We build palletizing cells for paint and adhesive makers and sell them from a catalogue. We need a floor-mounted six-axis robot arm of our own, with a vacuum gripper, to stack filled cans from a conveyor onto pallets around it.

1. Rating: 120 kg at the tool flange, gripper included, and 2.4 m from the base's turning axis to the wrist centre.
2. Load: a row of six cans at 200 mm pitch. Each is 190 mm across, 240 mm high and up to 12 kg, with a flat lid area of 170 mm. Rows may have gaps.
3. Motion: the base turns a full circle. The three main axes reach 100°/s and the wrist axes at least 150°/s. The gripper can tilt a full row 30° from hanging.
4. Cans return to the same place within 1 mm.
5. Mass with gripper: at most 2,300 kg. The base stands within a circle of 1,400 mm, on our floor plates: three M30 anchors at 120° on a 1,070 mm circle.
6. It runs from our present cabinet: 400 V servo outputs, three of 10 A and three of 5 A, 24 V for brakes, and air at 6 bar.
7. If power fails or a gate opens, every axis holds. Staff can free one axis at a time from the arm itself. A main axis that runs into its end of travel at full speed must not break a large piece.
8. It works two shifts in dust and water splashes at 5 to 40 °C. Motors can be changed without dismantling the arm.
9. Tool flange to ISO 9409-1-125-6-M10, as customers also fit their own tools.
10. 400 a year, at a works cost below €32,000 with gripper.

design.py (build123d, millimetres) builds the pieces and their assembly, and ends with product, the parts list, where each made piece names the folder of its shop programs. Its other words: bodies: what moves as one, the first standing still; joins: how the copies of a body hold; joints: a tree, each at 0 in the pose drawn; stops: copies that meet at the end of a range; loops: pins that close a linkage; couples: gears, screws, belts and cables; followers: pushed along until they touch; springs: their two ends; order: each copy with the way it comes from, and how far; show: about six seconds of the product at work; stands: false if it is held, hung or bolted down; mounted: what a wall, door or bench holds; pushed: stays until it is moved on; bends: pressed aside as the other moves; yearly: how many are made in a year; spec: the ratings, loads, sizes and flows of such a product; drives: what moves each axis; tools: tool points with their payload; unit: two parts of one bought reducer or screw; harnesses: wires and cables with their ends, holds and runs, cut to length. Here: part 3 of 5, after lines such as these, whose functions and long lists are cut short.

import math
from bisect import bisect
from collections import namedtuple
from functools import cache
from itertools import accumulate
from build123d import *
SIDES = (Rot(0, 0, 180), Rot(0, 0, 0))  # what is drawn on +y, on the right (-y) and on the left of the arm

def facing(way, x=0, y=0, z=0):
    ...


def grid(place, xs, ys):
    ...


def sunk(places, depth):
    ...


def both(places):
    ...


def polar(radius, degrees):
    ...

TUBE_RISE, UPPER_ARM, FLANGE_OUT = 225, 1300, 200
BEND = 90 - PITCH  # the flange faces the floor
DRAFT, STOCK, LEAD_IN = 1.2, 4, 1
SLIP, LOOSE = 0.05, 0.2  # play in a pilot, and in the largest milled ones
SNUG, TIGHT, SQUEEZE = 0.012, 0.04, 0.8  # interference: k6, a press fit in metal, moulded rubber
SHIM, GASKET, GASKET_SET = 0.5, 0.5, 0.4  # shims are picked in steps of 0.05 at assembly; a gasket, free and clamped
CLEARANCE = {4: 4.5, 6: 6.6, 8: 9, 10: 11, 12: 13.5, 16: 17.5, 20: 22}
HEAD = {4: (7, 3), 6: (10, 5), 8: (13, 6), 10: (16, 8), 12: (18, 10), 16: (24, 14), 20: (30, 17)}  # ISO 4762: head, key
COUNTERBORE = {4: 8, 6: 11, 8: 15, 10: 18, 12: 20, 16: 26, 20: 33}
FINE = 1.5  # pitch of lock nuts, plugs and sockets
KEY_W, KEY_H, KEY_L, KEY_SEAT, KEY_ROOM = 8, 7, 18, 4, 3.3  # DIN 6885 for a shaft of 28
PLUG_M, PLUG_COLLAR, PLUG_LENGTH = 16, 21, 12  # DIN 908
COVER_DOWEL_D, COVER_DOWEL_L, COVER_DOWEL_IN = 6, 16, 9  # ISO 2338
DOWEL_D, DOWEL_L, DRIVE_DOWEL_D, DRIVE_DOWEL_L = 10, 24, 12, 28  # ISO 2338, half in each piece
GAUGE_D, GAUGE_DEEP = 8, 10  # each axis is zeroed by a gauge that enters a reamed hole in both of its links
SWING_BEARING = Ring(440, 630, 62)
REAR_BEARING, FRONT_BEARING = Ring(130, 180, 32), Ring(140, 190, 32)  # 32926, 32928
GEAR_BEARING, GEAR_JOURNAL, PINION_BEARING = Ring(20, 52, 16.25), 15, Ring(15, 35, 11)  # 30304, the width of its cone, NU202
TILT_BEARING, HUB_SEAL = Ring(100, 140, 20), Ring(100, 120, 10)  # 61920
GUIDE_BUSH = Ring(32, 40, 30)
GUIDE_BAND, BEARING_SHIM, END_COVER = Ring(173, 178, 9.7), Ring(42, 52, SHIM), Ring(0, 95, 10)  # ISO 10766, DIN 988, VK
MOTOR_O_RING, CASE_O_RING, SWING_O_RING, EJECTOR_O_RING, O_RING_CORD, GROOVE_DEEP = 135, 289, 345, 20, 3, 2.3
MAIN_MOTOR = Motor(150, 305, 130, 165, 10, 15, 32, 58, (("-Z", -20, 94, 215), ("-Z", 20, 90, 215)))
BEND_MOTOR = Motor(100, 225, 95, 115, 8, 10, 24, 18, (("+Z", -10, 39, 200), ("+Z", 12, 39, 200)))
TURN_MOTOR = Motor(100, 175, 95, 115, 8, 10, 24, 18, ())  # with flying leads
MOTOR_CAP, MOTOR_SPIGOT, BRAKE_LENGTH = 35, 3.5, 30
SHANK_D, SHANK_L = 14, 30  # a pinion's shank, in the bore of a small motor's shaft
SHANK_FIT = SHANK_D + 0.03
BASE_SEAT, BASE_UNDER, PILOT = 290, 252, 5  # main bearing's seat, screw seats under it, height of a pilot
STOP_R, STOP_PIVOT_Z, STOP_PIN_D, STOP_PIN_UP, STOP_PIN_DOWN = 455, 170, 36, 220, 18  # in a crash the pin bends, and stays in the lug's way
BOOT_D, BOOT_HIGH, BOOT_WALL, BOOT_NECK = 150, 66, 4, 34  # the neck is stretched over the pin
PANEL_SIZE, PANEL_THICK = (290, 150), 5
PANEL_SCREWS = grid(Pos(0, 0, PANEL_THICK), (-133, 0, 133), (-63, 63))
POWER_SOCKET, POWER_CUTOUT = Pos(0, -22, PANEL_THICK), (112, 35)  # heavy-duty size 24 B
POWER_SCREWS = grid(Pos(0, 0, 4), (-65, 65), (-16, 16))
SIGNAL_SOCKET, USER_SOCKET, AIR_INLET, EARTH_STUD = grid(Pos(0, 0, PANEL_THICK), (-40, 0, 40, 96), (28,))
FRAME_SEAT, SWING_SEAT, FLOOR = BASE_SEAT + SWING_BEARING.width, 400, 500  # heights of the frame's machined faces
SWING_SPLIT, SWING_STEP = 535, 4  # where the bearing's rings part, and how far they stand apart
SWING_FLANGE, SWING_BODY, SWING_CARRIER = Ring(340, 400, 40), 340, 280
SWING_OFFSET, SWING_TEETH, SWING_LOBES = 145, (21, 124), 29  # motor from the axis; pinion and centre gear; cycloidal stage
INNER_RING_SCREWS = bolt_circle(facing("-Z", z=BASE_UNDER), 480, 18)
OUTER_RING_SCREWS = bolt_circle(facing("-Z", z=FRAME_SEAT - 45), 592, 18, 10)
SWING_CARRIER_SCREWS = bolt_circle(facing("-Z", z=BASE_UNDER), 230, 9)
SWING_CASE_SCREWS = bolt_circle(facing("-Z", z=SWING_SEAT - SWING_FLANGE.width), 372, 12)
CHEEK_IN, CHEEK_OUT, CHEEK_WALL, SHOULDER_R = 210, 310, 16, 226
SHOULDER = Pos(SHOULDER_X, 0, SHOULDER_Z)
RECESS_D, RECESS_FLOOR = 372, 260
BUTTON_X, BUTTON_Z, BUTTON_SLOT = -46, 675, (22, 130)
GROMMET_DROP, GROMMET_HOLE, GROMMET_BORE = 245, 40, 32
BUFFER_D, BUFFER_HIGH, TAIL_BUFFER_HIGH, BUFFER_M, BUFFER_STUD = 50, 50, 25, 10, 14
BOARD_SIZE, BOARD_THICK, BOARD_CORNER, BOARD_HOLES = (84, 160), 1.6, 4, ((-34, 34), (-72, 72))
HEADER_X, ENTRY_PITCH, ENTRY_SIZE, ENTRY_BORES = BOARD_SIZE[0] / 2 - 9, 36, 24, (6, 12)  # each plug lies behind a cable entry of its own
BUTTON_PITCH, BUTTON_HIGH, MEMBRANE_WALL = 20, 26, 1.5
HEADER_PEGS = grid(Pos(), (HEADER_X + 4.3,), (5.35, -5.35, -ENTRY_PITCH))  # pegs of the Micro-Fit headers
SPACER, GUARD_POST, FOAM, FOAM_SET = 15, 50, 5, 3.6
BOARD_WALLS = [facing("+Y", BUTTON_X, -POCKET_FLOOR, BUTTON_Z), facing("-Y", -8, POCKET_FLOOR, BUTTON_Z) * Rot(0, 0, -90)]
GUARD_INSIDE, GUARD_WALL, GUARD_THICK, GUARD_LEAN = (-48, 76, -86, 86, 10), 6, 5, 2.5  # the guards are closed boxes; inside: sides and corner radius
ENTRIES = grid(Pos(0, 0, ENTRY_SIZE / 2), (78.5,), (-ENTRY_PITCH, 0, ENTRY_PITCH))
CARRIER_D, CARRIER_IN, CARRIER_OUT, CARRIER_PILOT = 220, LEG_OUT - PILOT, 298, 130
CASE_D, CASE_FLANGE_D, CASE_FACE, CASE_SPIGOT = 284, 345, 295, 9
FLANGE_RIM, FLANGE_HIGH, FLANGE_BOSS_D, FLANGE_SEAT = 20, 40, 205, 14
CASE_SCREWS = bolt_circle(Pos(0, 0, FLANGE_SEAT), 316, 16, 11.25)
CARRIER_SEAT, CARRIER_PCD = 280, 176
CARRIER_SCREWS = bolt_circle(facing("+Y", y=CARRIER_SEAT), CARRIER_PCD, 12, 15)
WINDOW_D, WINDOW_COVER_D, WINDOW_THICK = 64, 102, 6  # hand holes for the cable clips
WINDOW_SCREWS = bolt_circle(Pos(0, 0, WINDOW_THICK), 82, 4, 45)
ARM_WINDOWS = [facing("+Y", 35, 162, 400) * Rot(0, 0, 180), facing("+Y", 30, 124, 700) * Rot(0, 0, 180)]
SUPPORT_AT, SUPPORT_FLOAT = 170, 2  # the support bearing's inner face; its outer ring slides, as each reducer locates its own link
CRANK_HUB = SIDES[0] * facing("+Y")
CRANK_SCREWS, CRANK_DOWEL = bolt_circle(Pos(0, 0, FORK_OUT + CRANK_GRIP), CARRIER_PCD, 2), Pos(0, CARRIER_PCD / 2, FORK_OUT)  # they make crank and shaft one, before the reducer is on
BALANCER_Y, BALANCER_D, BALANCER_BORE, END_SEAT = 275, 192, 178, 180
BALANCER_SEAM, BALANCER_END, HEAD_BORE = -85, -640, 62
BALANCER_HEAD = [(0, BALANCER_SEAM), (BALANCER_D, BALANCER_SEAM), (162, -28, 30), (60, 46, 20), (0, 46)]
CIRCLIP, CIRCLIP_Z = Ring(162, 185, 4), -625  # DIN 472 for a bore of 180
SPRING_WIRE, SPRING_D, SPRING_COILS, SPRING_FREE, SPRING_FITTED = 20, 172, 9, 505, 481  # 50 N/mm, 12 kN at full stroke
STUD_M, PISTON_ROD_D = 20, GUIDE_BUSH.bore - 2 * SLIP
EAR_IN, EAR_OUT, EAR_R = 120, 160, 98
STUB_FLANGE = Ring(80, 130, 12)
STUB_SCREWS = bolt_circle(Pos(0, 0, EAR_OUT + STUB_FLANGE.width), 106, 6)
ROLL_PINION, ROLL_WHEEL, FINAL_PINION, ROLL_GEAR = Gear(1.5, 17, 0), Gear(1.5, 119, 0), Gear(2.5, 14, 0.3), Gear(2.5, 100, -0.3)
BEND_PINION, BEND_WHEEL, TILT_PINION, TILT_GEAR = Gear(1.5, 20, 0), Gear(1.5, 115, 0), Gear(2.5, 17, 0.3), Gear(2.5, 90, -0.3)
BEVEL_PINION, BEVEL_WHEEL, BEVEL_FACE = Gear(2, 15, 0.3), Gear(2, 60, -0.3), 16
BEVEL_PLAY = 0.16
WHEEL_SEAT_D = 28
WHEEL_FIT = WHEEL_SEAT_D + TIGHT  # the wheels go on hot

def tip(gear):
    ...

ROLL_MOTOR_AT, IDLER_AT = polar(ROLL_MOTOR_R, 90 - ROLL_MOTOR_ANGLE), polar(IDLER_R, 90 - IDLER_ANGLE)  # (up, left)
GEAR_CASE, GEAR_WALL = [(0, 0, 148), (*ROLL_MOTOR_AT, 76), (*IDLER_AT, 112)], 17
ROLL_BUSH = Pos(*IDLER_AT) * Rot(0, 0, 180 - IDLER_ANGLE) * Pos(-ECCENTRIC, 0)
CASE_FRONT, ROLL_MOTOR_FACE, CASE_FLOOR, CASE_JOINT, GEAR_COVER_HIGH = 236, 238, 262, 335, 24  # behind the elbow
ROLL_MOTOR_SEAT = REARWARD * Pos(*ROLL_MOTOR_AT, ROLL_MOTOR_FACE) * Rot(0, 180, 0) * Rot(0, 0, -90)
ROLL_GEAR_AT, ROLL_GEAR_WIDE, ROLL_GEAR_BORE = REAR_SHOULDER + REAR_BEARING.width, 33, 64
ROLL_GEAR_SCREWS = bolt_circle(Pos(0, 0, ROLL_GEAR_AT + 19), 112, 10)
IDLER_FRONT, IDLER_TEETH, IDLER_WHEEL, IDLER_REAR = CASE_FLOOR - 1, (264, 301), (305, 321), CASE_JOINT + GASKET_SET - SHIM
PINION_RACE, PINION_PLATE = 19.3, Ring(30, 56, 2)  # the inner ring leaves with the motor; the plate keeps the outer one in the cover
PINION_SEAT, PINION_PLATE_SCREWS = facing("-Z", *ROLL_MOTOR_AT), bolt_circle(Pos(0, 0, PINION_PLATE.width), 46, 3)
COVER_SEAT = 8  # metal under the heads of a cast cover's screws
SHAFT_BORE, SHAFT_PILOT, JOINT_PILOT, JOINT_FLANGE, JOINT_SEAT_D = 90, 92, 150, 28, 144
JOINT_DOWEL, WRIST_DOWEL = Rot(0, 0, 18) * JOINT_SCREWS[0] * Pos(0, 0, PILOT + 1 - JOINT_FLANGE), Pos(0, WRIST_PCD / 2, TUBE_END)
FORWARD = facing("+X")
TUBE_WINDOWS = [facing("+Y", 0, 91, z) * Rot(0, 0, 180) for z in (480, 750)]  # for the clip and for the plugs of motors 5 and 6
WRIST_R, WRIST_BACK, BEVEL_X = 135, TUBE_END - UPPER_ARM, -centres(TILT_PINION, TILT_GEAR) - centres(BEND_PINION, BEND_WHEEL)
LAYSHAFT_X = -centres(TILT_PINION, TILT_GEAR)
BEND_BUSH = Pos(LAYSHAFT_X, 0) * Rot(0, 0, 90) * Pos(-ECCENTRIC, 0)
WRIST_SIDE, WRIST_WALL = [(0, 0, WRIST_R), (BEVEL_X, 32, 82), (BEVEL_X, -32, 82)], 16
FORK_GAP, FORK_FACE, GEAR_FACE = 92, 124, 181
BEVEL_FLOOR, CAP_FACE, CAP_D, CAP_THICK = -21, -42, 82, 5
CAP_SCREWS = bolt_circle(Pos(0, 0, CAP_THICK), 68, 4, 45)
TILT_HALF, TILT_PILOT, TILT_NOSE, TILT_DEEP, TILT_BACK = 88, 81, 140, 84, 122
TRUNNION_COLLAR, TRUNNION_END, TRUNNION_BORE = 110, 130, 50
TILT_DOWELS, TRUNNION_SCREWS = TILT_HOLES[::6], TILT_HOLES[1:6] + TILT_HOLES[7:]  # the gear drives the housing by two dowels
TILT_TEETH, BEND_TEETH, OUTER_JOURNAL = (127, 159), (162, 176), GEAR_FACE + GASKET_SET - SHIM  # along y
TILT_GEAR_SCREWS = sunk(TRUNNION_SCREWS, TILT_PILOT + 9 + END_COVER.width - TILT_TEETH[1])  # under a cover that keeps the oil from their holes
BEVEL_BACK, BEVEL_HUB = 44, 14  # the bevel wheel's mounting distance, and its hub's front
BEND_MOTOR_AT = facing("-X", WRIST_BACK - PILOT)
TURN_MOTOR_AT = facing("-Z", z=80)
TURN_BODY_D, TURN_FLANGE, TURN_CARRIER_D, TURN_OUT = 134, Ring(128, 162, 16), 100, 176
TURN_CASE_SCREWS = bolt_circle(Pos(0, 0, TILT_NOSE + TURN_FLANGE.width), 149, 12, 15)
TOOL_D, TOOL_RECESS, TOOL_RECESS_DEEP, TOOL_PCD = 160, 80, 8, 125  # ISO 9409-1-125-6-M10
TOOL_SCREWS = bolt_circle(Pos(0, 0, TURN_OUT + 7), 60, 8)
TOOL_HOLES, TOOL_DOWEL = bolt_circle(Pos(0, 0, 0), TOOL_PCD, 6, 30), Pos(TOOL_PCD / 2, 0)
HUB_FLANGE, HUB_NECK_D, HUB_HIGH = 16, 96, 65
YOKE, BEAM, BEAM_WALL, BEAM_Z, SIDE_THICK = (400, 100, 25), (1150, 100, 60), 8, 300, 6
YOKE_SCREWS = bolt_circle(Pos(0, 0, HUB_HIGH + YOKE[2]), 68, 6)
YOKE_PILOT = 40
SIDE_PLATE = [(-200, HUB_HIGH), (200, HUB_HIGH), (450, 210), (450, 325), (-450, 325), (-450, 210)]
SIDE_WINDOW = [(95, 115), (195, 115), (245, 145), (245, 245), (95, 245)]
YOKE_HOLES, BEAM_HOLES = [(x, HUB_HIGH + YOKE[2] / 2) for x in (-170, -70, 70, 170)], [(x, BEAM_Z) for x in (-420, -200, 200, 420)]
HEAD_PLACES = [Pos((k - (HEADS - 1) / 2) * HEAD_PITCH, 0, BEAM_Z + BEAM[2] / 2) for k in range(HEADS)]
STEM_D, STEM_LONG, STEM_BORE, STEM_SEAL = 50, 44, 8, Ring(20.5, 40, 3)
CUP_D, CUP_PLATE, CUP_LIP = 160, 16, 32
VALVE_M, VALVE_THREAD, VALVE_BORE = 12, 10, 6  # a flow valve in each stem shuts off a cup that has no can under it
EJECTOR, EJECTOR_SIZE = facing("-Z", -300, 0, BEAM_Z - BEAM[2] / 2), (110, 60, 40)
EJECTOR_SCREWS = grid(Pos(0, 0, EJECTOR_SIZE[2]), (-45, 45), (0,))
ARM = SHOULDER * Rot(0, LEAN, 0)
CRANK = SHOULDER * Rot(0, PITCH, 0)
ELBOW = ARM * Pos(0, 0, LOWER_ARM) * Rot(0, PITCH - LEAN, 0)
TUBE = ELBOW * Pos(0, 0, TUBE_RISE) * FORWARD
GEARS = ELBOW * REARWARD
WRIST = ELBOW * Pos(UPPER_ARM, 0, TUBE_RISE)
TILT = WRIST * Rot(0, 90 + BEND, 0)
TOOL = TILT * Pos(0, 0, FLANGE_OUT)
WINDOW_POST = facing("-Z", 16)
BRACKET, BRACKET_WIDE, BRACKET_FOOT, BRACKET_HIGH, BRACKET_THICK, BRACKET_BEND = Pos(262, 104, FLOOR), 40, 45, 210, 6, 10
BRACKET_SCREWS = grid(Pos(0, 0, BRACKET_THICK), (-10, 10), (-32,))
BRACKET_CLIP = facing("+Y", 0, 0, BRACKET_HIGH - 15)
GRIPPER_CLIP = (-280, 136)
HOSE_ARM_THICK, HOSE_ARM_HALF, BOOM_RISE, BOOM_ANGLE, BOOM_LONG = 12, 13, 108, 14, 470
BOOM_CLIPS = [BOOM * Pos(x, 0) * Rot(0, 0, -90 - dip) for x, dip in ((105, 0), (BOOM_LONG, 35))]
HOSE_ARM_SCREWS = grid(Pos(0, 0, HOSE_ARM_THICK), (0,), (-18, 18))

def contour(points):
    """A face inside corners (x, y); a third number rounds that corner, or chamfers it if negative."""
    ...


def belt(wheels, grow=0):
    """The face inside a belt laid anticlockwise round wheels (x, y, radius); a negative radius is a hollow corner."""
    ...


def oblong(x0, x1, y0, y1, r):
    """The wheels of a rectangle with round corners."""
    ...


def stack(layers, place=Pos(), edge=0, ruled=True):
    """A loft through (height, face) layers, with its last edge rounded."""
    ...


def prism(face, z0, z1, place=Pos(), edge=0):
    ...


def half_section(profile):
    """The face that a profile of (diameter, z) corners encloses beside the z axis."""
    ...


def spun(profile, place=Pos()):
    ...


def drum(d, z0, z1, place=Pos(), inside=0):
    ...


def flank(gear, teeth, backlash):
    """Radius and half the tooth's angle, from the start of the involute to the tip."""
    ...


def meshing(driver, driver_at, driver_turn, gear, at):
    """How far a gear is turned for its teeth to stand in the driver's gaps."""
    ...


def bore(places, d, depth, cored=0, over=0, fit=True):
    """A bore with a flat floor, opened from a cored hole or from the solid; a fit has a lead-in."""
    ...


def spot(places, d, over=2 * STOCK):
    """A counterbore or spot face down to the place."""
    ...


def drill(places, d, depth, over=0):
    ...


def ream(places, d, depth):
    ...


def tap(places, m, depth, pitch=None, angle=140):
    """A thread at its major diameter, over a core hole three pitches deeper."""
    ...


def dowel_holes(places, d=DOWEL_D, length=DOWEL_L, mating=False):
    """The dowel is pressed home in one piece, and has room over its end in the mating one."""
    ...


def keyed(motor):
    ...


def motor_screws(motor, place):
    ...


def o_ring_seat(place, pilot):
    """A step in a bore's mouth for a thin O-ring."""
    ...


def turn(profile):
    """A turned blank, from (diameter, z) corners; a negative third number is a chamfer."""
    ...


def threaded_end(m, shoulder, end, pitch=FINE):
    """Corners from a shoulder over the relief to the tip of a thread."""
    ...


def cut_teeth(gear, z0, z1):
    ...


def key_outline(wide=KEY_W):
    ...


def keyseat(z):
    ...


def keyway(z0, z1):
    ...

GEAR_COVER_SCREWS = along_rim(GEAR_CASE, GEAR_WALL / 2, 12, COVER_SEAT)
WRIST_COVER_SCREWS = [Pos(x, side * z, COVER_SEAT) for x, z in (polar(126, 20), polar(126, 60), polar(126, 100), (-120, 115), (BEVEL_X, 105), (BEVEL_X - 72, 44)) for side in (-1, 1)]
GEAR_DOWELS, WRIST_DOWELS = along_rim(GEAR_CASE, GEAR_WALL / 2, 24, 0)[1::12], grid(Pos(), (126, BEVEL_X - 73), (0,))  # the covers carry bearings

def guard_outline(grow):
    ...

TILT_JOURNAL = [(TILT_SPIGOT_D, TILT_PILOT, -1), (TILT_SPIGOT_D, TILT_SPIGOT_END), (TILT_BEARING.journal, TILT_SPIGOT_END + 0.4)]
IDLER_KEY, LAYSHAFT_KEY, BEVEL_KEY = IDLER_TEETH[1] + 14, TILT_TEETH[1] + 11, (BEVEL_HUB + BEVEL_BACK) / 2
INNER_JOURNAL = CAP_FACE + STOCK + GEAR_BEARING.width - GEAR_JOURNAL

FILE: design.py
def make_bevel_shaft():
    journal, wide, seat, teeth = GEAR_BEARING.journal, GEAR_JOURNAL, WHEEL_FIT, (BEND_TEETH[0] - 2, BEND_TEETH[1] + 1)
    with BuildPart() as shaft:
        turn([(0, INNER_JOURNAL), (journal, INNER_JOURNAL, -1), (journal, INNER_JOURNAL + wide), (seat, INNER_JOURNAL + wide, -0.5), (seat, BEVEL_BACK), (32, BEVEL_BACK), (32, teeth[0] - 20), (26, teeth[0] - 20), (26, teeth[0]), (tip(BEND_PINION), teeth[0]), (tip(BEND_PINION), teeth[1]),
              (26, teeth[1]), (26, OUTER_JOURNAL), (journal, OUTER_JOURNAL), (journal, OUTER_JOURNAL + wide, -1), (0, OUTER_JOURNAL + wide)])
        keyseat(BEVEL_KEY)
        cut_teeth(BEND_PINION, *teeth)
    return shaft.part


def make_tilt_gear():
    with BuildPart() as gear:
        turn([(0, TILT_PILOT), *TILT_JOURNAL, (TILT_BEARING.journal, FORK_FACE), (TRUNNION_COLLAR, FORK_FACE), (TRUNNION_COLLAR, TILT_TEETH[0]), (tip(TILT_GEAR), TILT_TEETH[0]), (tip(TILT_GEAR), TILT_TEETH[1]), (0, TILT_TEETH[1])])
        bore(Pos(0, 0, TILT_TEETH[1]), END_COVER.outside, END_COVER.width)
        spot(TILT_GEAR_SCREWS, COUNTERBORE[8], 10)
        drill(TILT_GEAR_SCREWS, CLEARANCE[8], 60)
        dowel_holes(TILT_DOWELS, DRIVE_DOWEL_D, DRIVE_DOWEL_L, mating=True)
        cut_teeth(TILT_GEAR, *TILT_TEETH)
    return gear.part


def make_trunnion():
    seats = sunk(TRUNNION_SCREWS, TILT_PILOT + 10 - TRUNNION_END)
    with BuildPart() as trunnion:
        turn([(TRUNNION_BORE, TILT_PILOT, -1), *TILT_JOURNAL, (TILT_BEARING.journal, FORK_FACE + SHIM), (TRUNNION_COLLAR, FORK_FACE + SHIM), (TRUNNION_COLLAR, TRUNNION_END, -1), (TRUNNION_BORE, TRUNNION_END, -4)])
        spot(seats, COUNTERBORE[8], 11)
        drill(seats, CLEARANCE[8], 40)
    return trunnion.part


def make_bearing_cap():
    with BuildPart() as cap:
        turn([(0, -1), (44, -1), (44, SHIM - STOCK), (GEAR_BEARING.outside - SLIP, SHIM - STOCK, -0.5), (GEAR_BEARING.outside - SLIP, 0), (CAP_D, 0), (CAP_D, CAP_THICK, -1), (0, CAP_THICK)])
        drill(CAP_SCREWS, CLEARANCE[6], CAP_THICK + 1)
    return cap.part


def make_tool_flange():
    back, floor, front = TURN_OUT - 3, FLANGE_OUT - TOOL_RECESS_DEEP, Pos(0, 0, FLANGE_OUT)
    with BuildPart() as flange:
        turn([(30, TURN_OUT), (TURN_CARRIER_D, TURN_OUT), (TURN_CARRIER_D, back, -0.5), (TOOL_D, back, -2), (TOOL_D, FLANGE_OUT, -1), (TOOL_RECESS, FLANGE_OUT, -1), (TOOL_RECESS, floor), (30, floor)])
        spot(TOOL_SCREWS, COUNTERBORE[8], 10)
        drill(TOOL_SCREWS, CLEARANCE[8], 8)
        tap([front * p for p in TOOL_HOLES], 10, 17)
        dowel_holes([front * TOOL_DOWEL])
        ream(facing("-X", -TOOL_D / 2, 0, (back + FLANGE_OUT) / 2), GAUGE_D, GAUGE_DEEP)
    return flange.part


# ---- Gripper


def make_gripper_hub():
    pilot = TOOL_RECESS - SLIP
    with BuildPart() as hub:
        turn([(0, -6), (pilot, -6, -1), (pilot, 0), (TOOL_D, 0, -1), (TOOL_D, HUB_FLANGE, -1), (HUB_NECK_D, HUB_FLANGE, -2), (HUB_NECK_D, HUB_HIGH, -1), (YOKE_PILOT - SLIP, HUB_HIGH), (YOKE_PILOT - SLIP, HUB_HIGH + PILOT, -1), (0, HUB_HIGH + PILOT)])
        drill(sunk(TOOL_HOLES, -HUB_FLANGE), CLEARANCE[10], HUB_FLANGE + 1)
        ream(Pos(0, 0, HUB_FLANGE) * TOOL_DOWEL, DOWEL_D, HUB_FLANGE + 1)
        tap(sunk(YOKE_SCREWS, YOKE[2]), 10, 28)
    return hub.part


def plate_screws(holes, y):
    return both([facing("+Y", x, y, z) for x, z in holes])

def make_gripper_yoke():
    with BuildPart() as yoke:
        with Locations((0, 0, HUB_HIGH + YOKE[2] / 2)):
            Box(*YOKE)
        bore(facing("-Z", z=HUB_HIGH), YOKE_PILOT, PILOT + 1)
        drill([p * Rot(180, 0, 0) for p in sunk(YOKE_SCREWS, YOKE[2])], CLEARANCE[10], YOKE[2] + 1)
        tap(plate_screws(YOKE_HOLES, YOKE[1] / 2), 8, 18)
    return yoke.part


GRIPPER_CLIP_AT = facing("-Y", GRIPPER_CLIP[0], BEAM[1] / 2, GRIPPER_CLIP[1])


def make_gripper_side():
    with BuildPart() as plate:
        with BuildSketch():
            add(contour([(x, z, 8) for x, z in SIDE_PLATE]))
            add([contour([(side * x, z, 14) for x, z in SIDE_WINDOW]) for side in (-1, 1)], mode=Mode.SUBTRACT)
            with Locations(*YOKE_HOLES, *BEAM_HOLES):
                Circle(CLEARANCE[8] / 2, mode=Mode.SUBTRACT)
        extrude(amount=SIDE_THICK)
        tap(Pos(*GRIPPER_CLIP, SIDE_THICK), 6, SIDE_THICK + 3)
    return plate.part


def make_gripper_beam():
    """Also the vacuum manifold."""
    with BuildPart() as beam:
        with BuildSketch(Plane.YZ):
            with Locations((0, BEAM_Z)):
                Rectangle(BEAM[1], BEAM[2])
                Rectangle(BEAM[1] - 2 * BEAM_WALL, BEAM[2] - 2 * BEAM_WALL, mode=Mode.SUBTRACT)
        extrude(amount=BEAM[0] / 2, both=True)
        tap(HEAD_PLACES, STUD_M, BEAM_WALL + 6, FINE)
        tap(plate_screws(BEAM_HOLES, BEAM[1] / 2), 8, BEAM_WALL + 4)
        tap([EJECTOR * p for p in sunk(EJECTOR_SCREWS, EJECTOR_SIZE[2])], 6, BEAM_WALL + 3)
        drill(EJECTOR, 16, BEAM_WALL + 1)
    return beam.part


STEM_THREADS = [(STUD_M, STEM_SEAL.width, -12), (STUD_M, STEM_LONG - STEM_SEAL.width, STEM_LONG + 15)]
VALVE_SEAT = Pos(0, 0, STEM_THREADS[1][2])


def make_cup_stem():
    top, bottom = STEM_THREADS
    with BuildPart() as stem:
        turn([(STEM_BORE, top[2]), *threaded_end(*top)[::-1], (STEM_D, top[1], -2), (STEM_D, bottom[1], -2), *threaded_end(*bottom), (STEM_BORE, bottom[2])])
        tap(VALVE_SEAT, VALVE_M, VALVE_THREAD + 3)
    return stem.part


# ---- Sheet, rubber and boards


def make_connector_plate():
    with BuildPart() as plate:
        with BuildSketch():
            RectangleRounded(*PANEL_SIZE, 10)
            with Locations(*sunk(PANEL_SCREWS, PANEL_THICK)):
                Circle(CLEARANCE[6] / 2, mode=Mode.SUBTRACT)
            with Locations(*sunk([POWER_SOCKET], PANEL_THICK)):
                RectangleRounded(*POWER_CUTOUT, 3, mode=Mode.SUBTRACT)
        extrude(amount=PANEL_THICK)
        tap([POWER_SOCKET * p for p in sunk(POWER_SCREWS, 4)], 4, PANEL_THICK + 3)
        tap(EARTH_STUD, 6, PANEL_THICK + 3)
        tap([SIGNAL_SOCKET, USER_SOCKET, AIR_INLET], PLUG_M, PANEL_THICK + 4, FINE)
    return plate.part


def make_window_cover():
    with BuildPart() as cover:
        with BuildSketch():
            Circle(WINDOW_COVER_D / 2)
            with Locations(*sunk(WINDOW_SCREWS, WINDOW_THICK)):
                Circle(CLEARANCE[6] / 2, mode=Mode.SUBTRACT)
        extrude(amount=WINDOW_THICK)
        tap(WINDOW_POST, 6, WINDOW_THICK + 3)
    return cover.part


def board_blank(hole):
    with BuildSketch() as blank:
        RectangleRounded(*BOARD_SIZE, BOARD_CORNER)
        with Locations(*grid(Pos(), *BOARD_HOLES)):
            Circle(hole / 2, mode=Mode.SUBTRACT)
    return blank.sketch


def make_guard_gasket():
    with BuildPart() as sheet:
        with BuildSketch():
            add(guard_outline(GUARD_WALL + 1.5))
            add(guard_outline(-2.5), mode=Mode.SUBTRACT)
        extrude(amount=FOAM)
    return sheet.part


MEMBRANE_HIGH = BUTTON_HIGH - SPACER + 0.5 + MEMBRANE_WALL


def membrane_body(inset, start):
    wide, long = BUTTON_SLOT
    return stack([(z, belt(oblong(-wide / 2, wide / 2, -long / 2, long / 2, 10.5), grow - inset)) for z, grow in ((start, SQUEEZE / 2), (MEMBRANE_HIGH - inset, SQUEEZE / 4))], edge=2 - inset)


def make_button_membrane():
    """Seals the slot; the brake buttons are pressed through it."""
    with BuildPart() as membrane:
        add(membrane_body(0, 0))
        add(membrane_body(MEMBRANE_WALL, -1), mode=Mode.SUBTRACT)
    return membrane.part


def make_measuring_board():
    with BuildPart() as board:
        extrude(board_blank(4.3), BOARD_THICK)
    return board.part


def make_brake_board():
    with BuildPart() as board:
        extrude(board_blank(4.3), BOARD_THICK)
        with Locations(*HEADER_PEGS):
            Hole(1.5)
    return board.part


def shim(inside, outside, holes=()):
    with BuildPart() as sheet:
        with BuildSketch():
            Circle(outside / 2)
            Circle(inside / 2, mode=Mode.SUBTRACT)
            if holes:
                with Locations(*holes):
                    Circle(CLEARANCE[10] / 2, mode=Mode.SUBTRACT)
        extrude(amount=SHIM)
    return sheet.part


def make_gear_shim():
    """Sets the preload of the tube's bearings."""
    return shim(SHAFT_PILOT + 1, REAR_BEARING.bore - 2, sunk(ROLL_GEAR_SCREWS, ROLL_GEAR_AT + 19))


def make_elbow_shim():
    """Sets the preload of the elbow's bearings, and centres the upper arm."""
    return shim(STUB_FLANGE.bore + 0.5, STUB_FLANGE.outside, sunk(STUB_SCREWS, EAR_OUT + STUB_FLANGE.width))


def make_tilt_shim():
    """Takes the end play out of the tilt housing."""
    return shim(TILT_BEARING.bore + 0.5, TRUNNION_COLLAR)


def make_bearing_plate():
    """Keeps the roller bearing's outer ring in the gear cover when motor 4 comes out."""
    with BuildPart() as plate:
        with BuildSketch():
            Circle(PINION_PLATE.outside / 2)
            Circle(PINION_PLATE.bore / 2, mode=Mode.SUBTRACT)
            with Locations(*sunk(PINION_PLATE_SCREWS, PINION_PLATE.width)):
                Circle(CLEARANCE[4] / 2, mode=Mode.SUBTRACT)
        extrude(amount=PINION_PLATE.width)
    return plate.part


def gasket(wheels, wide, holes):
    with BuildPart() as sheet:
        with BuildSketch():
            add(belt(wheels))
            add(belt(wheels, -wide), mode=Mode.SUBTRACT)
            with Locations(*holes):
                Circle(CLEARANCE[6] / 2, mode=Mode.SUBTRACT)
        extrude(amount=GASKET)
    return sheet.part


def make_gear_gasket():
    return gasket(GEAR_CASE, GEAR_WALL, sunk(GEAR_COVER_SCREWS, COVER_SEAT) + GEAR_DOWELS)


def make_wrist_gasket():
    return gasket(WRIST_SIDE, WRIST_WALL + 1, sunk(WRIST_COVER_SCREWS, COVER_SEAT) + WRIST_DOWELS)


def make_harness_bracket():
    t = BRACKET_THICK
    with BuildPart() as bracket:
        extrude(Plane.YZ * contour([(-BRACKET_FOOT, 0), (0, 0, BRACKET_BEND + t), (0, BRACKET_HIGH), (-t, BRACKET_HIGH), (-t, t, BRACKET_BEND), (-BRACKET_FOOT, t)]), BRACKET_WIDE / 2, both=True)
        drill(BRACKET_SCREWS, CLEARANCE[6], t + 1)
        tap(BRACKET_CLIP, 6, t + 3)
    return bracket.part


def make_hose_arm():
    end = BOOM_CLIPS[1].position
    with BuildPart() as arm:
        with BuildSketch():
            add(belt([(0, -20, HOSE_ARM_HALF), (HOSE_ARM_HALF + 10, BOOM_RISE - 17, -10), (end.X, end.Y, HOSE_ARM_HALF - 2), (0, BOOM_RISE, HOSE_ARM_HALF)]))
        extrude(amount=HOSE_ARM_THICK)
        drill(HOSE_ARM_SCREWS, CLEARANCE[8], HOSE_ARM_THICK + 1)
        tap(BOOM_CLIPS, 6, HOSE_ARM_THICK + 3)
    return arm.part


BOOT_OUTSIDE = [(BOOT_D, 0), (BOOT_D - 4, BOOT_HIGH - 8, 44), (STOP_PIN_D + 10, BOOT_HIGH - 6), (STOP_PIN_D + 8, BOOT_HIGH)]
BOOT_INSIDE = [(BOOT_NECK, BOOT_HIGH), (BOOT_NECK, BOOT_HIGH - 6 - BOOT_WALL), (BOOT_D - 4 - 2 * BOOT_WALL, BOOT_HIGH - 8 - BOOT_WALL, 44 - BOOT_WALL), (BOOT_D - 2 * BOOT_WALL, 0)]


def make_stop_boot():
    """Closes the socket and centres the stop pin."""
    with BuildPart() as boot:
        revolve(half_section(BOOT_OUTSIDE + BOOT_INSIDE), Axis.Z)
    return boot.part


CAP_START, CAP_WALL = 26, 3


def balancer_cap_body(inset, start):
    return drum(HEAD_BORE + SQUEEZE - 2 * inset, start, BALANCER_D, facing("+Y")) & spun(BALANCER_HEAD, Pos(0, -1.4 * inset))


def make_balancer_cap():
    with BuildPart() as cap:
        add(balancer_cap_body(0, CAP_START))
        add(balancer_cap_body(CAP_WALL, 0), mode=Mode.SUBTRACT)
    return cap.part


# ---- Bought pieces, to their outer sizes


def revolved(profile):
    with BuildPart() as piece:
        revolve(half_section(profile), Axis.Z)
    return piece.part


def hexagon(flats, z0, z1):
    return prism(contour([polar(flats / math.sqrt(3), 60 * k) for k in range(6)]), z0, z1)


@cache
def cap_screw(m, length):
    head, key = HEAD[m]
    with BuildPart() as screw:
        revolve(half_section([(0, -length), (m, -length, -0.6), (m, 0), (head, 0), (head, m, -m / 10), (0, m)]), Axis.Z)
        add(hexagon(key, 0.45 * m, m), mode=Mode.SUBTRACT)
    return screw.part


def raceway(size, grow, z0, z1):
    room = size.outside - size.bore
    return [(size.bore + 0.3 * room + grow, z0), (size.bore + 0.3 * room + grow, 0.2 * size.width), (size.bore + 0.8 * room + grow, 0.4 * size.width), (size.bore + 0.8 * room + grow, 0.6 * size.width), (size.bore + 0.3 * room + grow, 0.8 * size.width), (size.bore + 0.3 * room + grow, z1)]


@cache
def inner_ring(size):
    return revolved([(size.bore, 0, -0.6), *raceway(size, 0, 0, size.width), (size.bore, size.width, -0.6)])


@cache
def outer_ring(size, width=None):
    z0 = (size.width - (width or size.width)) / 2
    return revolved([(size.outside, z0, -0.6), (size.outside, size.width - z0, -0.6), *raceway(size, 1, z0, size.width - z0)[::-1]])


@cache
def taper_cup(size):
    room = size.outside - size.bore
    return revolved([(size.outside - 0.3 * room, 0), (size.outside, 0, -1), (size.outside, 0.8 * size.width), (size.outside - 0.1 * room, 0.8 * size.width)])


@cache
def taper_cone(size):
    room = size.outside - size.bore
    return revolved([(size.bore, 0.08 * size.width), (size.outside - 0.28 * room - 0.2, 0.08 * size.width), (size.outside - 0.1 * room - 0.2, 0.8 * size.width), (size.bore + 0.5 * room, size.width), (size.bore, size.width, -1)])


@cache
def shaft_seal(size):
    room = size.outside - size.bore
    corners = [(0.25, 0), (0.93, 0), (1, 0.1), (1, 0.9), (0.93, 1), (0.75, 1), (0.75, 0.28), (0.4, 0.28), (0.4, 0.9), (0.23, 0.95), (0, 0.74), (0, 0.68), (0.22, 0.28)]
    return revolved([(size.bore + a * room, b * size.width) for a, b in corners])


@cache
def make_end_cover():
    d, wide = END_COVER.outside, END_COVER.width
    return revolved([(0, wide - 2), (d - 5, wide - 2), (d - 5, 0), (d, 0, -0.8), (d, wide, -0.5), (0, wide)])


@cache
def lock_nut(size):
    with BuildPart() as nut:
        revolve(half_section([(size.bore, 0), (size.outside, 0, -2.5), (size.outside, size.width), (size.bore, size.width)]), Axis.Z)
        with PolarLocations(size.outside / 2, 4):
            Box(4, 5, 3 * size.width, mode=Mode.SUBTRACT)
    return nut.part


def dowel(d, length):
    return revolved([(0, 0), (d, 0, -d / 10), (d, length, -d / 10), (0, length)])


def o_ring(d, cord=O_RING_CORD):
    with BuildPart() as ring:
        Torus((d + cord) / 2, cord / 2)
    return ring.part


def o_ring_groove(d, place):
    return drum(d + 8, -GROOVE_DEEP, 0, place, inside=d)


SWING_RACE = [(SWING_SPLIT, SWING_BEARING.width / 2 - 14), (SWING_SPLIT + 26, SWING_BEARING.width / 2), (SWING_SPLIT, SWING_BEARING.width / 2 + 14)]
INNER_RING_THREADS = [Pos(0, 0, -BASE_UNDER) * p for p in INNER_RING_SCREWS]
SWING_CARRIER_THREADS = sunk(SWING_CARRIER_SCREWS, BASE_SEAT - PILOT - BASE_UNDER)


def make_main_bearing_inner():
    top = SWING_BEARING.width - SWING_STEP
    with BuildPart() as ring:
        revolve(half_section([(SWING_BEARING.bore, 0, -1), (SWING_SPLIT, 0), *SWING_RACE, (SWING_SPLIT, top), (SWING_BEARING.bore, top, -1)]), Axis.Z)
        tap(INNER_RING_THREADS, 12, 26)
    return ring.part


def make_main_bearing_outer():
    seats = [Pos(0, 0, -BASE_SEAT) * p for p in OUTER_RING_SCREWS]
    with BuildPart() as ring:
        revolve(half_section([(SWING_SPLIT + 1, SWING_STEP), (SWING_BEARING.outside, SWING_STEP, -1), (SWING_BEARING.outside, SWING_BEARING.width, -1), (SWING_SPLIT + 1, SWING_BEARING.width), *((d + 1, z) for d, z in SWING_RACE[::-1])]), Axis.Z)
        spot(seats, COUNTERBORE[12], 14)
        drill(seats, CLEARANCE[12], 46)
    return ring.part


def make_swing_reducer_case():
    foot, body_d = SWING_SEAT - SWING_FLANGE.width, SWING_BODY - SLIP
    with BuildPart() as case:
        revolve(half_section([(SWING_CARRIER + 1, 300), (body_d, 300, -2), (body_d, foot), (SWING_FLANGE.outside, foot), (SWING_FLANGE.outside, SWING_SEAT), (body_d, SWING_SEAT), (body_d, 419.5, -1), (200, 419.5), (200, 416.5), (SWING_CARRIER + 1, 416.5),
                              (SWING_CARRIER + 1, 386), (SWING_CARRIER + 31, 386), (SWING_CARRIER + 31, 319), (SWING_CARRIER + 1, 319)]), Axis.Z)
        drill(SWING_CASE_SCREWS, CLEARANCE[12], SWING_FLANGE.width + 1)
        add(o_ring_groove(SWING_O_RING, Pos(0, 0, SWING_SEAT)), mode=Mode.SUBTRACT)
    return case.part


def make_swing_reducer_carrier():
    d = SWING_CARRIER - SLIP
    with BuildPart() as carrier:
        revolve(half_section([(HUB_SEAL.outside, BASE_SEAT - PILOT, -1), (d, BASE_SEAT - PILOT, -1), (d, 319.5), (d + 30, 319.5), (d + 30, 385.5), (d, 385.5), (d, 416), (151, 416), (151, 411.1), (161, 411.1), (161, 403.9), (151, 403.9), (151, 399.5), (HUB_SEAL.outside, 399.5)]), Axis.Z)
        tap(SWING_CARRIER_THREADS, 16, 28)
    return carrier.part


def make_swing_centre_gear():
    d = 2 * SWING_OFFSET * SWING_TEETH[1] / sum(SWING_TEETH) - 1
    return revolved([(HUB_SEAL.outside, 400), (150, 400), (150, 404), (160, 404), (160, 411), (150, 411), (150, 421), (d, 421), (d, 445), (HUB_SEAL.outside, 445)])


def motor_key(grow):
    return prism(Pos(16, 0) * Face.make_rect(6 + grow, 10 + grow / 10), -48, -8 + 20 * grow)


@cache
def make_input_gear():
    """The main reducers' pinion, keyed to the motor's shaft."""
    with BuildPart() as gear:
        revolve(half_section([(0, -79), (40, -79, -1), (40, -52), (45, -52), (45, -4), (MAIN_MOTOR.shaft - SNUG, -4, -1), (MAIN_MOTOR.shaft - SNUG, -MAIN_MOTOR.reach), (0, -MAIN_MOTOR.reach)]), Axis.Z)
        add(motor_key(0.4), mode=Mode.SUBTRACT)
    return gear.part


@cache
def make_shoulder_reducer_case():
    d = CASE_D - SLIP
    with BuildPart() as case:
        revolve(half_section([(CARRIER_D + 1, CHEEK_IN + 2), (d, CHEEK_IN + 2, -1.5), (d, RECESS_FLOOR), (CASE_FLANGE_D, RECESS_FLOOR), (CASE_FLANGE_D, CASE_FACE), (d, CASE_FACE), (d, CASE_FACE + CASE_SPIGOT, -1), (CARRIER_D + 1, CASE_FACE + CASE_SPIGOT),
                              (CARRIER_D + 1, 276), (CARRIER_D + 31, 276), (CARRIER_D + 31, 224), (CARRIER_D + 1, 224)]), Axis.Z)
        drill(sunk(CASE_SCREWS, FLANGE_SEAT - CASE_FACE), CLEARANCE[12], CASE_FACE - RECESS_FLOOR + 1)
        add(o_ring_groove(CASE_O_RING, Pos(0, 0, CASE_FACE)), mode=Mode.SUBTRACT)
    return case.part


@cache
def make_shoulder_reducer_carrier():
    d, seats = CARRIER_D - SLIP, [facing("+Y").inverse() * p for p in CARRIER_SCREWS]
    with BuildPart() as carrier:
        revolve(half_section([(0, CARRIER_IN + PILOT + 1), (CARRIER_PILOT, CARRIER_IN + PILOT + 1), (CARRIER_PILOT, CARRIER_IN, -1), (d, CARRIER_IN, -1), (d, 224.5), (d + 30, 224.5), (d + 30, 275.5), (d, 275.5), (d, CARRIER_OUT), (46, CARRIER_OUT), (46, 255), (0, 255)]), Axis.Z)
        spot(seats, COUNTERBORE[16], 20)
        drill(seats, CLEARANCE[16], CARRIER_SEAT - CARRIER_IN + 1)
    return carrier.part


TURN_MOTOR_THREADS = sunk(motor_screws(TURN_MOTOR, TURN_MOTOR_AT), TURN_MOTOR.flange)
TURN_CARRIER_THREADS = sunk(TOOL_SCREWS, 7)


def make_turn_reducer_case():
    back, d, front = TURN_MOTOR_AT.position.Z, TURN_BODY_D - SLIP, TILT_NOSE + TURN_FLANGE.width
    with BuildPart() as case:
        revolve(half_section([(28, back + 4), (TURN_MOTOR.pilot, back + 4), (TURN_MOTOR.pilot, back), (d, back, -1), (d, TILT_NOSE), (TURN_FLANGE.outside, TILT_NOSE), (TURN_FLANGE.outside, front, -1), (TURN_FLANGE.bore, front), (TURN_FLANGE.bore, TURN_OUT - 5),
                              (TURN_CARRIER_D + 1, TURN_OUT - 5), (TURN_CARRIER_D + 1, 161), (TURN_CARRIER_D + 15, 161), (TURN_CARRIER_D + 15, 109), (28, 109)]), Axis.Z)
        drill(TURN_CASE_SCREWS, CLEARANCE[6], TURN_FLANGE.width + 1)
        tap(TURN_MOTOR_THREADS, 8, 18)
        o_ring_seat(TURN_MOTOR_AT, TURN_MOTOR.pilot)
    return case.part


def make_turn_reducer_carrier():
    d = TURN_CARRIER_D - SLIP
    with BuildPart() as carrier:
        revolve(half_section([(0, 131), (23, 131), (23, 109.5), (d + 14, 109.5), (d + 14, 160.5), (d, 160.5), (d, TURN_OUT, -0.5), (0, TURN_OUT)]), Axis.Z)
        tap(TURN_CARRIER_THREADS, 8, 16)
    return carrier.part


def make_turn_input_gear():
    shoulder = TURN_MOTOR_AT.position.Z + TURN_MOTOR.reach
    return revolved([(0, shoulder - SHANK_L), (SHANK_FIT, shoulder - SHANK_L, -1), (SHANK_FIT, shoulder), (22, shoulder), (22, 130, -1), (0, 130)])


def bevel_gear(gear, mate, hub):
    """A straight bevel gear with its apex at the origin; hub closes its section behind the teeth."""
    r, h = gear.module * gear.teeth / 2, gear.module * mate.teeth / 2
    cone = math.hypot(r, h)
    shrink, virtual = 1 - BEVEL_FACE / cone, gear.teeth * cone / h
    root = (gear.shift - 1.25) * gear.module
    side = [(u - gear.module * virtual / 2, v) for u, v in (polar(*p) for p in flank(gear, virtual, BEVEL_PLAY))]
    side = [(root - 0.5, side[0][1]), *side]
    heel = [Vector(r + u * h / cone, v, h - u * r / cone) for u, v in [*side, *((u, -v) for u, v in side[::-1])]]
    tooth = Solid.make_loft([Wire.make_polygon([p * f for p in heel]) for f in (shrink + 0.004, 0.996)], True)
    d, z = 2 * (r + root * h / cone), h - root * r / cone
    with BuildPart() as wheel:
        revolve(half_section([(d * shrink, z * shrink), (d, z), *hub]), Axis.Z)
        add([Rot(0, 0, 360 * k / gear.teeth) * tooth for k in range(gear.teeth)])
        if hub[-1][0]:
            keyway(BEVEL_HUB - 2, BEVEL_BACK)
    return wheel.part


def make_bevel_wheel():
    return bevel_gear(BEVEL_WHEEL, BEVEL_PINION, [(116, 24), (50, 30), (44, BEVEL_BACK), (WHEEL_SEAT_D, BEVEL_BACK), (WHEEL_SEAT_D, BEVEL_HUB)])


def make_bevel_pinion():
    shoulder = BEVEL_X - BEND_MOTOR_AT.position.X - BEND_MOTOR.reach
    return bevel_gear(BEVEL_PINION, BEVEL_WHEEL, [(22, 62), (22, shoulder), (SHANK_FIT, shoulder), (SHANK_FIT, shoulder + SHANK_L, -1), (0, shoulder + SHANK_L), (0, 44.5)])


def motor_sizes(motor):
    """Across the flats, the stator's outside, the rotor's outside, and where the brake starts."""
    flats = motor.pcd - HEAD[motor.screw][0] - 3
    return flats, round(0.88 * flats), round(0.5 * flats), motor.length - MOTOR_CAP - 8 - BRAKE_LENGTH


@cache
def motor_housing(motor):
    flats, stator, _, brake = motor_sizes(motor)
    end, size = motor.length - MOTOR_CAP, min(motor.side, MAIN_MOTOR.side)
    with BuildPart() as housing:
        with BuildSketch():
            Rectangle(motor.side, motor.side)
            Circle(motor.pcd / 2 + motor.screw, mode=Mode.INTERSECT)
        extrude(amount=motor.flange)
        with BuildSketch(Plane.XY.offset(motor.flange)) as outline:
            RegularPolygon(flats / 2, 8, major_radius=False, rotation=22.5)
            fillet(outline.vertices(), 8)
        extrude(amount=end - motor.flange)
        with BuildSketch(Plane.XY.offset(end)):
            RectangleRounded(0.52 * size, 0.54 * size, 8)
        extrude(amount=MOTOR_CAP)
        fillet(housing.edges().group_by(Axis.Z)[-1], 4)
        add(spun([(0, -MOTOR_SPIGOT), (motor.pilot - SLIP, -MOTOR_SPIGOT, -0.4), (motor.pilot - SLIP, 0), (0, 0)]))
        for socket, d in zip((facing(*socket) for socket in motor.sockets), (0.18 * size, 16)):
            add(drum(d, -30 if socket.position.Y else -10, 0, socket))
            if socket.position.Y:
                add(prism(Pos(0, 8) * Face.make_rect(d + 4, d + 20), -40, -16, socket, 2))
            add(drum(d - 4, -1, 0, socket), mode=Mode.SUBTRACT)
        add(spun([(0, -5), (motor.shaft + 0.2, -5), (motor.shaft + 0.2, motor.flange), (stator, motor.flange), (stator, end - 8), (20.2, end - 8), (20.2, end + 4), (40, end + 4), (40, end + 28), (0, end + 28)]), mode=Mode.SUBTRACT)
        add([drum(motor.pcd, z, z + 1.5, inside=flats - 2) for z in (motor.flange + 22, brake - 40)], mode=Mode.SUBTRACT)  # seams of the end shields
        drill(motor_screws(motor, Pos()), CLEARANCE[motor.screw], motor.flange + 1)
        if keyed(motor):
            add(o_ring_groove(MOTOR_O_RING, facing("-Z")), mode=Mode.SUBTRACT)
    return housing.part


@cache
def motor_stator(motor):
    _, outside, rotor, brake = motor_sizes(motor)
    z0, z1 = motor.flange + 3, brake - 3
    return revolved([(rotor + 1, z0 + 14), (rotor + 8, z0), (outside - 8, z0), (outside, z0 + 14), (outside, z1 - 14), (outside - 8, z1), (rotor + 8, z1), (rotor + 1, z1 - 14)])


@cache
def motor_brake(motor):
    _, outside, disc, z = motor_sizes(motor)
    return revolved([(34, z), (outside, z), (outside, z + BRAKE_LENGTH), (34, z + BRAKE_LENGTH), (34, z + 10.3), (disc + 22, z + 10.3), (disc + 22, z + 4.9), (34, z + 4.9)])


@cache
def motor_resolver(motor):
    z = motor.length - MOTOR_CAP + 4
    return revolved([(20.6, z), (40, z), (40, z + 18), (20.6, z + 18)])


@cache
def motor_rotor(motor):
    _, _, d, z = motor_sizes(motor)
    with BuildPart() as rotor:
        revolve(half_section([(0, -motor.reach), (motor.shaft, -motor.reach, -1), (motor.shaft, motor.flange + 17), (d, motor.flange + 17), (d, z - 17), (24, z - 17), (24, z + 5), (d + 20, z + 5), (d + 20, z + 10), (20, z + 10), (20, motor.length - 11), (0, motor.length - 11)]), Axis.Z)
        if keyed(motor):
            add(motor_key(0))
        else:
            add(drum(SHANK_D, -motor.reach, SHANK_L + 1 - motor.reach), mode=Mode.SUBTRACT)
    return rotor.part


@cache
def make_key():
    with BuildPart() as key:
        extrude(key_outline(), KEY_H)
    return key.part


@cache
def make_oil_plug():
    with BuildPart() as plug:
        revolve(half_section([(0, -PLUG_LENGTH), (PLUG_M, -PLUG_LENGTH, -1), (PLUG_M, 0), (PLUG_COLLAR, 0), (PLUG_COLLAR, 3, -0.5), (0, 3)]), Axis.Z)
        add(hexagon(8, -4.5, 3), mode=Mode.SUBTRACT)
    return plug.part


@cache
def buffer(high):
    return revolved([(0, -BUFFER_STUD), (BUFFER_M, -BUFFER_STUD, -1), (BUFFER_M, 0), (BUFFER_D, 0), (BUFFER_D - 4, high, 4), (0, high)])


GREASE_NIPPLE_D = 6  # thread, major diameter
GREASE_NIPPLE_DEEP = 5.5  # length of the thread
GREASE_NIPPLE_AF = 7  # hexagon, across flats
GREASE_NIPPLE_BODY = 3  # height of the hexagon
GREASE_NIPPLE_ANGLE = 0  # the head's lean from the thread's axis
GREASE_NIPPLE_Z = 3  # height at which the head's axis leaves the thread's
GREASE_NIPPLE_OUT = 0  # along the head's axis to its foot
GREASE_NIPPLE_HEAD = 6.5  # diameter of the head's bead, which the coupler grips


def make_grease_nipple_nipple():
    lean = math.radians(GREASE_NIPPLE_ANGLE)
    along = (math.sin(lean), 0, math.cos(lean))
    with BuildPart() as nipple:
        Cylinder(GREASE_NIPPLE_D / 2, GREASE_NIPPLE_DEEP, align=(Align.CENTER, Align.CENTER, Align.MAX))
        chamfer(nipple.edges().group_by(Axis.Z)[0], 0.6)
        with BuildSketch():
            RegularPolygon(GREASE_NIPPLE_AF / 2, 6, major_radius=False, rotation=30)  # a flat faces +x
        extrude(amount=GREASE_NIPPLE_BODY)
        with BuildSketch(Plane(origin=(0, 0, GREASE_NIPPLE_Z), x_dir=(along[2], 0, -along[0]), z_dir=(0, -1, 0))):  # half the head
            f = GREASE_NIPPLE_OUT
            Polygon((0, 0), (3, 0), (3, f), (2.45, f + 1.4), (2.45, f + 2.8), (GREASE_NIPPLE_HEAD / 2, f + 3.8), (GREASE_NIPPLE_HEAD / 2, f + 4.9), (1.6, f + 7.5), (0, f + 7.5), align=None)
        revolve(axis=Axis((0, 0, GREASE_NIPPLE_Z), along))
        with Locations(Plane(origin=(0, 0, GREASE_NIPPLE_Z), x_dir=(along[2], 0, -along[0]), z_dir=along).offset(GREASE_NIPPLE_OUT + 7.5)):
            Cylinder(1, 1, mode=Mode.SUBTRACT)
            with Locations((0, 0, -0.9)):
                Sphere(0.9)  # the ball that closes it
        with Locations((0, 0, -GREASE_NIPPLE_DEEP)):
            Cylinder(1.25, GREASE_NIPPLE_DEEP + GREASE_NIPPLE_Z, align=(Align.CENTER, Align.CENTER, Align.MIN), mode=Mode.SUBTRACT)
    return nipple.part


@cache
def make_flow_valve():
    with BuildPart() as valve:
        add([drum(VALVE_M, -VALVE_THREAD, 0), hexagon(14, 0, 6)])
        add(drum(VALVE_BORE, -VALVE_THREAD, 6), mode=Mode.SUBTRACT)
    return valve.part


@cache
def entry_seal(d):
    half, lip = ENTRY_SIZE / 2, 3
    with BuildPart() as grommet:
        Box(GUARD_WALL + 2, ENTRY_SIZE, ENTRY_SIZE)
        with Locations(*grid(Pos(0, 0, lip / 2), (-5.5, 5.5), (0,))):
            Box(lip, ENTRY_SIZE + 2 * lip, ENTRY_SIZE + lip)
        if d:
            add(drum(d, -half, half, FORWARD), mode=Mode.SUBTRACT)
    return grommet.part


@cache
def make_grommet():
    return revolved([(GROMMET_BORE, -CHEEK_WALL, 2), (GROMMET_HOLE + SQUEEZE, -CHEEK_WALL, -1), (GROMMET_HOLE + SQUEEZE, 0), (GROMMET_HOLE + 6, 0), (GROMMET_HOLE + 6, 3, 2), (GROMMET_BORE, 3, 3)])


@cache
def make_guide_bush():
    return revolved([(GUIDE_BUSH.bore, 0, -1), (GUIDE_BUSH.outside + TIGHT, 0, -1), (GUIDE_BUSH.outside + TIGHT, GUIDE_BUSH.width, -1), (GUIDE_BUSH.bore, GUIDE_BUSH.width, -1)])


@cache
def make_circlip():
    with BuildPart() as clip:
        revolve(half_section([(CIRCLIP.bore, 0), (CIRCLIP.outside, 0), (CIRCLIP.outside, CIRCLIP.width), (CIRCLIP.bore, CIRCLIP.width)]), Axis.Z, 340)
    return clip.part


@cache
def make_guide_band():
    with BuildPart() as band:
        revolve(half_section([(GUIDE_BAND.bore, 0), (GUIDE_BAND.outside - 2 * SLIP, 0), (GUIDE_BAND.outside - 2 * SLIP, GUIDE_BAND.width - LOOSE), (GUIDE_BAND.bore, GUIDE_BAND.width - LOOSE)]), Axis.Z, 356)
    return band.part


def make_balancer_spring():
    return revolved([(SPRING_D - 2 * SPRING_WIRE, 0), (SPRING_D, 0), (SPRING_D, SPRING_FITTED), (SPRING_D - 2 * SPRING_WIRE, SPRING_FITTED)])


@cache
def standoff(m, length, stud):
    with BuildPart() as post:
        add(hexagon(HEAD[m][0] + 3 * (m > 4), 0, length))
        if stud:
            add(drum(m, -stud, 0))
        add(drum(m, length - 12 if stud else 0, length), mode=Mode.SUBTRACT)
    return post.part


CLIP_TAB = 3


def clip_axis(d):
    return Pos(-d / 2 - 9, 0, d / 2 + CLIP_TAB) * facing("+Y")


@cache
def p_clip(d):
    with BuildPart() as clip:
        add(prism(belt(oblong(-d / 2 - 11, 7.5, -7, 7, 2)), 0, CLIP_TAB))
        add(spun([(d, -8.5, 1), (d + 2 * CLIP_TAB - 0.4, -8.5), (d + 2 * CLIP_TAB - 0.4, 8.5), (d, 8.5, 1)], clip_axis(d)))
        add(drum(6.4, 0, CLIP_TAB), mode=Mode.SUBTRACT)
    return clip.part


def make_earth_nut():
    with BuildPart() as nut:
        add([drum(14.2, 0, 1.1), hexagon(10, 0, 6)])
        add(drum(6, 0, 6), mode=Mode.SUBTRACT)
    return nut.part


def make_power_socket():
    with BuildPart() as socket:
        add(prism(belt(oblong(-70, 70, -21.5, 21.5, 4)), 0, 4))
        add(prism(belt(oblong(-59, 59, -21, 21, 5)), 4, 28))
        add(prism(belt(oblong(-55, 55, -17, 17, 3)), -16, 0))
        add(prism(belt(oblong(-55, 55, -17, 17, 3)), 10, 28), mode=Mode.SUBTRACT)
        with Locations((0, 0, 16)):
            with GridLocations(8, 14, 12, 2):
                Cylinder(1.25, 12)
        with Locations(*grid(Pos(0, 0, -20), (-42, 42), (-15.5, 15.5))):  # the shield frame, with a screw for each earth core
            Box(20, 3, 8)
        add([drum(6, 0, 2.5, place) for place in both(grid(facing("-Y", 0, 14, -20.5), (-47, -37, 37, 47), (0,)))])
        drill(POWER_SCREWS, CLEARANCE[4], 5)
    return socket.part


@cache
def panel_fitting(way):
    """A round socket, or with a way through it an air union, for a thread M16 x 1.5."""
    with BuildPart() as fitting:
        add([drum(PLUG_M, -12, 18), hexagon(20, 0, 5)])
        add(drum(way, -12, 18) if way else drum(12, 8, 18, inside=8), mode=Mode.SUBTRACT)
    return fitting.part


AIR_ELBOW = facing("-Y", 0, -24, 24)


def make_air_outlet():
    with BuildPart() as elbow:
        add([drum(PLUG_M, -12, 33), hexagon(20, 0, 5), drum(14, -24, 0, AIR_ELBOW)])
        add([drum(8, -12, 29), drum(6, -24, 0, AIR_ELBOW)], mode=Mode.SUBTRACT)
    return elbow.part


@cache
def make_beam_plug():
    with BuildPart() as plug:
        add(prism(Face.make_rect(BEAM[2], BEAM[1]), 0, 4))
        core, rib = (Face.make_rect(*(size - 2 * BEAM_WALL + grow for size in (BEAM[2], BEAM[1]))) for grow in (-4, SQUEEZE))
        add([prism(core, -16, 0), *(prism(rib, z, z + 2) for z in (-15, -10, -5))])  # the ribs are squeezed 17%
    return plug.part


@cache
def make_cup_plate():
    return revolved([(STUD_M, 0), (STEM_D + 10, 0), (CUP_D - 40, CUP_PLATE - 6), (CUP_D - 14, CUP_PLATE - 6), (CUP_D - 14, CUP_PLATE), (STUD_M, CUP_PLATE)])


@cache
def make_cup_lip():
    rim, top = CUP_D - 14, CUP_PLATE - 6
    fold, end = CUP_PLATE + CUP_LIP / 2, CUP_PLATE + CUP_LIP  # the fold takes up the cans' differences in height
    return revolved([(rim - 16, CUP_PLATE), (rim, CUP_PLATE), (rim, top), (rim - 14, top), (rim - 14, top - 4), (rim + 8, top - 4, 3), (rim + 8, CUP_PLATE + 4), (rim - 22, fold), (CUP_D, end), (CUP_D - 8, end), (rim - 32, fold), (rim - 2, CUP_PLATE + 3), (rim - 16, CUP_PLATE + 3)])


EJECTOR_PORTS = grid(Pos(0, -12, EJECTOR_SIZE[2] + 8), (-12, 12), (0,))


def make_ejector():
    with BuildPart() as ejector:
        add(prism(belt(oblong(-EJECTOR_SIZE[0] / 2, EJECTOR_SIZE[0] / 2, -EJECTOR_SIZE[1] / 2, EJECTOR_SIZE[1] / 2, 5)), 0, EJECTOR_SIZE[2]))
        add([port * hexagon(14, -8, 0) for port in EJECTOR_PORTS])
        add(drum(24, 0, 50, facing("-X", -EJECTOR_SIZE[0] / 2, 16, 20)))  # silencer
        add([drum(16, 0, 20), o_ring_groove(EJECTOR_O_RING, facing("-Z"))], mode=Mode.SUBTRACT)
        drill(EJECTOR_SCREWS, CLEARANCE[6], EJECTOR_SIZE[2] + 1)
    return ejector.part


# ---- Where the gears, bearings, clips and screws sit

ACROSS = WRIST * facing("+Y")

IDLER_TURN = meshing(ROLL_GEAR, (0, 0), 0, FINAL_PINION, IDLER_AT) + 180
LAYSHAFT_TURN = meshing(TILT_GEAR, (0, 0), 90 + BEND, TILT_PINION, (LAYSHAFT_X, 0))
BEVEL_TURN = meshing(BEND_WHEEL, (LAYSHAFT_X, 0), LAYSHAFT_TURN, BEND_PINION, (BEVEL_X, 0))
IDLER = GEARS * Pos(*IDLER_AT) * Rot(0, 0, IDLER_TURN)
ROLL_PINION_AT = GEARS * Pos(*ROLL_MOTOR_AT) * Rot(0, 0, meshing(ROLL_WHEEL, IDLER_AT, IDLER_TURN, ROLL_PINION, ROLL_MOTOR_AT))
LAYSHAFT = ACROSS * Pos(LAYSHAFT_X, 0) * Rot(0, 0, LAYSHAFT_TURN)
BEVEL_SHAFT = ACROSS * Pos(BEVEL_X, 0) * Rot(0, 0, BEVEL_TURN)
BEVEL_PINION_AT = WRIST * facing("-X", BEVEL_X) * Rot(0, 0, 90 + 180 / BEVEL_PINION.teeth + (180 - BEVEL_TURN) * BEVEL_WHEEL.teeth / BEVEL_PINION.teeth)
MOTOR_4, MOTOR_5, MOTOR_6 = ELBOW * ROLL_MOTOR_SEAT, WRIST * BEND_MOTOR_AT, TILT * TURN_MOTOR_AT
DRIVES = [SHOULDER * side * facing("+Y") for side in SIDES[::-1]]  # axes 2 and 3
GEAR_COVER = GEARS * Pos(0, 0, CASE_JOINT + GASKET_SET)
HOOD = GEAR_COVER * Pos(0, 0, GEAR_COVER_HIGH)
WRIST_COVER, WRIST_DOME = WRIST * facing("+Y", y=GEAR_FACE + GASKET_SET), WRIST * facing("-Y", y=-FORK_FACE - GASKET_SET)
COVER_DOWELS = sunk([*(GEAR_COVER * p for p in GEAR_DOWELS), *(WRIST_COVER * p for p in WRIST_DOWELS)], GASKET_SET + COVER_DOWEL_IN)
UNDER_COVER = Pos(0, 0, -(GASKET + GASKET_SET) / 2)
WINDOWS = [*(ARM * window for window in ARM_WINDOWS), *(TUBE * window for window in TUBE_WINDOWS)]
GUARDS = sunk(BOARD_WALLS, -FOAM_SET)
ENTRY_SEALS = dict(zip(("Blind entry seal-1", "Large entry seal-1", "Small entry seal-1", "Large entry seal-2", "Small entry seal-2", "Large entry seal-3"), (guard * entry for guard in GUARDS for entry in ENTRIES)))
SUPPORT = DRIVES[1] * Pos(0, 0, SUPPORT_AT)
GEAR_BEARINGS = sunk([shaft * facing(side, z=z) for shaft, ends in ((IDLER, (IDLER_FRONT, IDLER_REAR)), (LAYSHAFT, (FORK_FACE - 1, OUTER_JOURNAL)), (BEVEL_SHAFT, (INNER_JOURNAL + GEAR_JOURNAL, OUTER_JOURNAL)))
                      for side, z in zip(("+Z", "-Z"), ends)], GEAR_BEARING.width)  # face to face; the cups slide in H7 seats
BEARING_SHIMS = sunk([*GEAR_BEARINGS[1::2], GEAR_BEARINGS[4]], SHIM)  # set the bearings' preload and the bevel pair's backlash
BUSHES = [axis * facing(side, z=z) for axis, ends in ((GEARS * ROLL_BUSH, (IDLER_FRONT, IDLER_REAR + SHIM)), (ACROSS * BEND_BUSH, (FORK_FACE - 1, OUTER_JOURNAL + SHIM))) for side, z in zip(("+Z", "-Z"), ends)]
DOWELS = [TOOL * TOOL_DOWEL, CRANK * CRANK_HUB * CRANK_DOWEL, TUBE * JOINT_DOWEL, TUBE * WRIST_DOWEL]
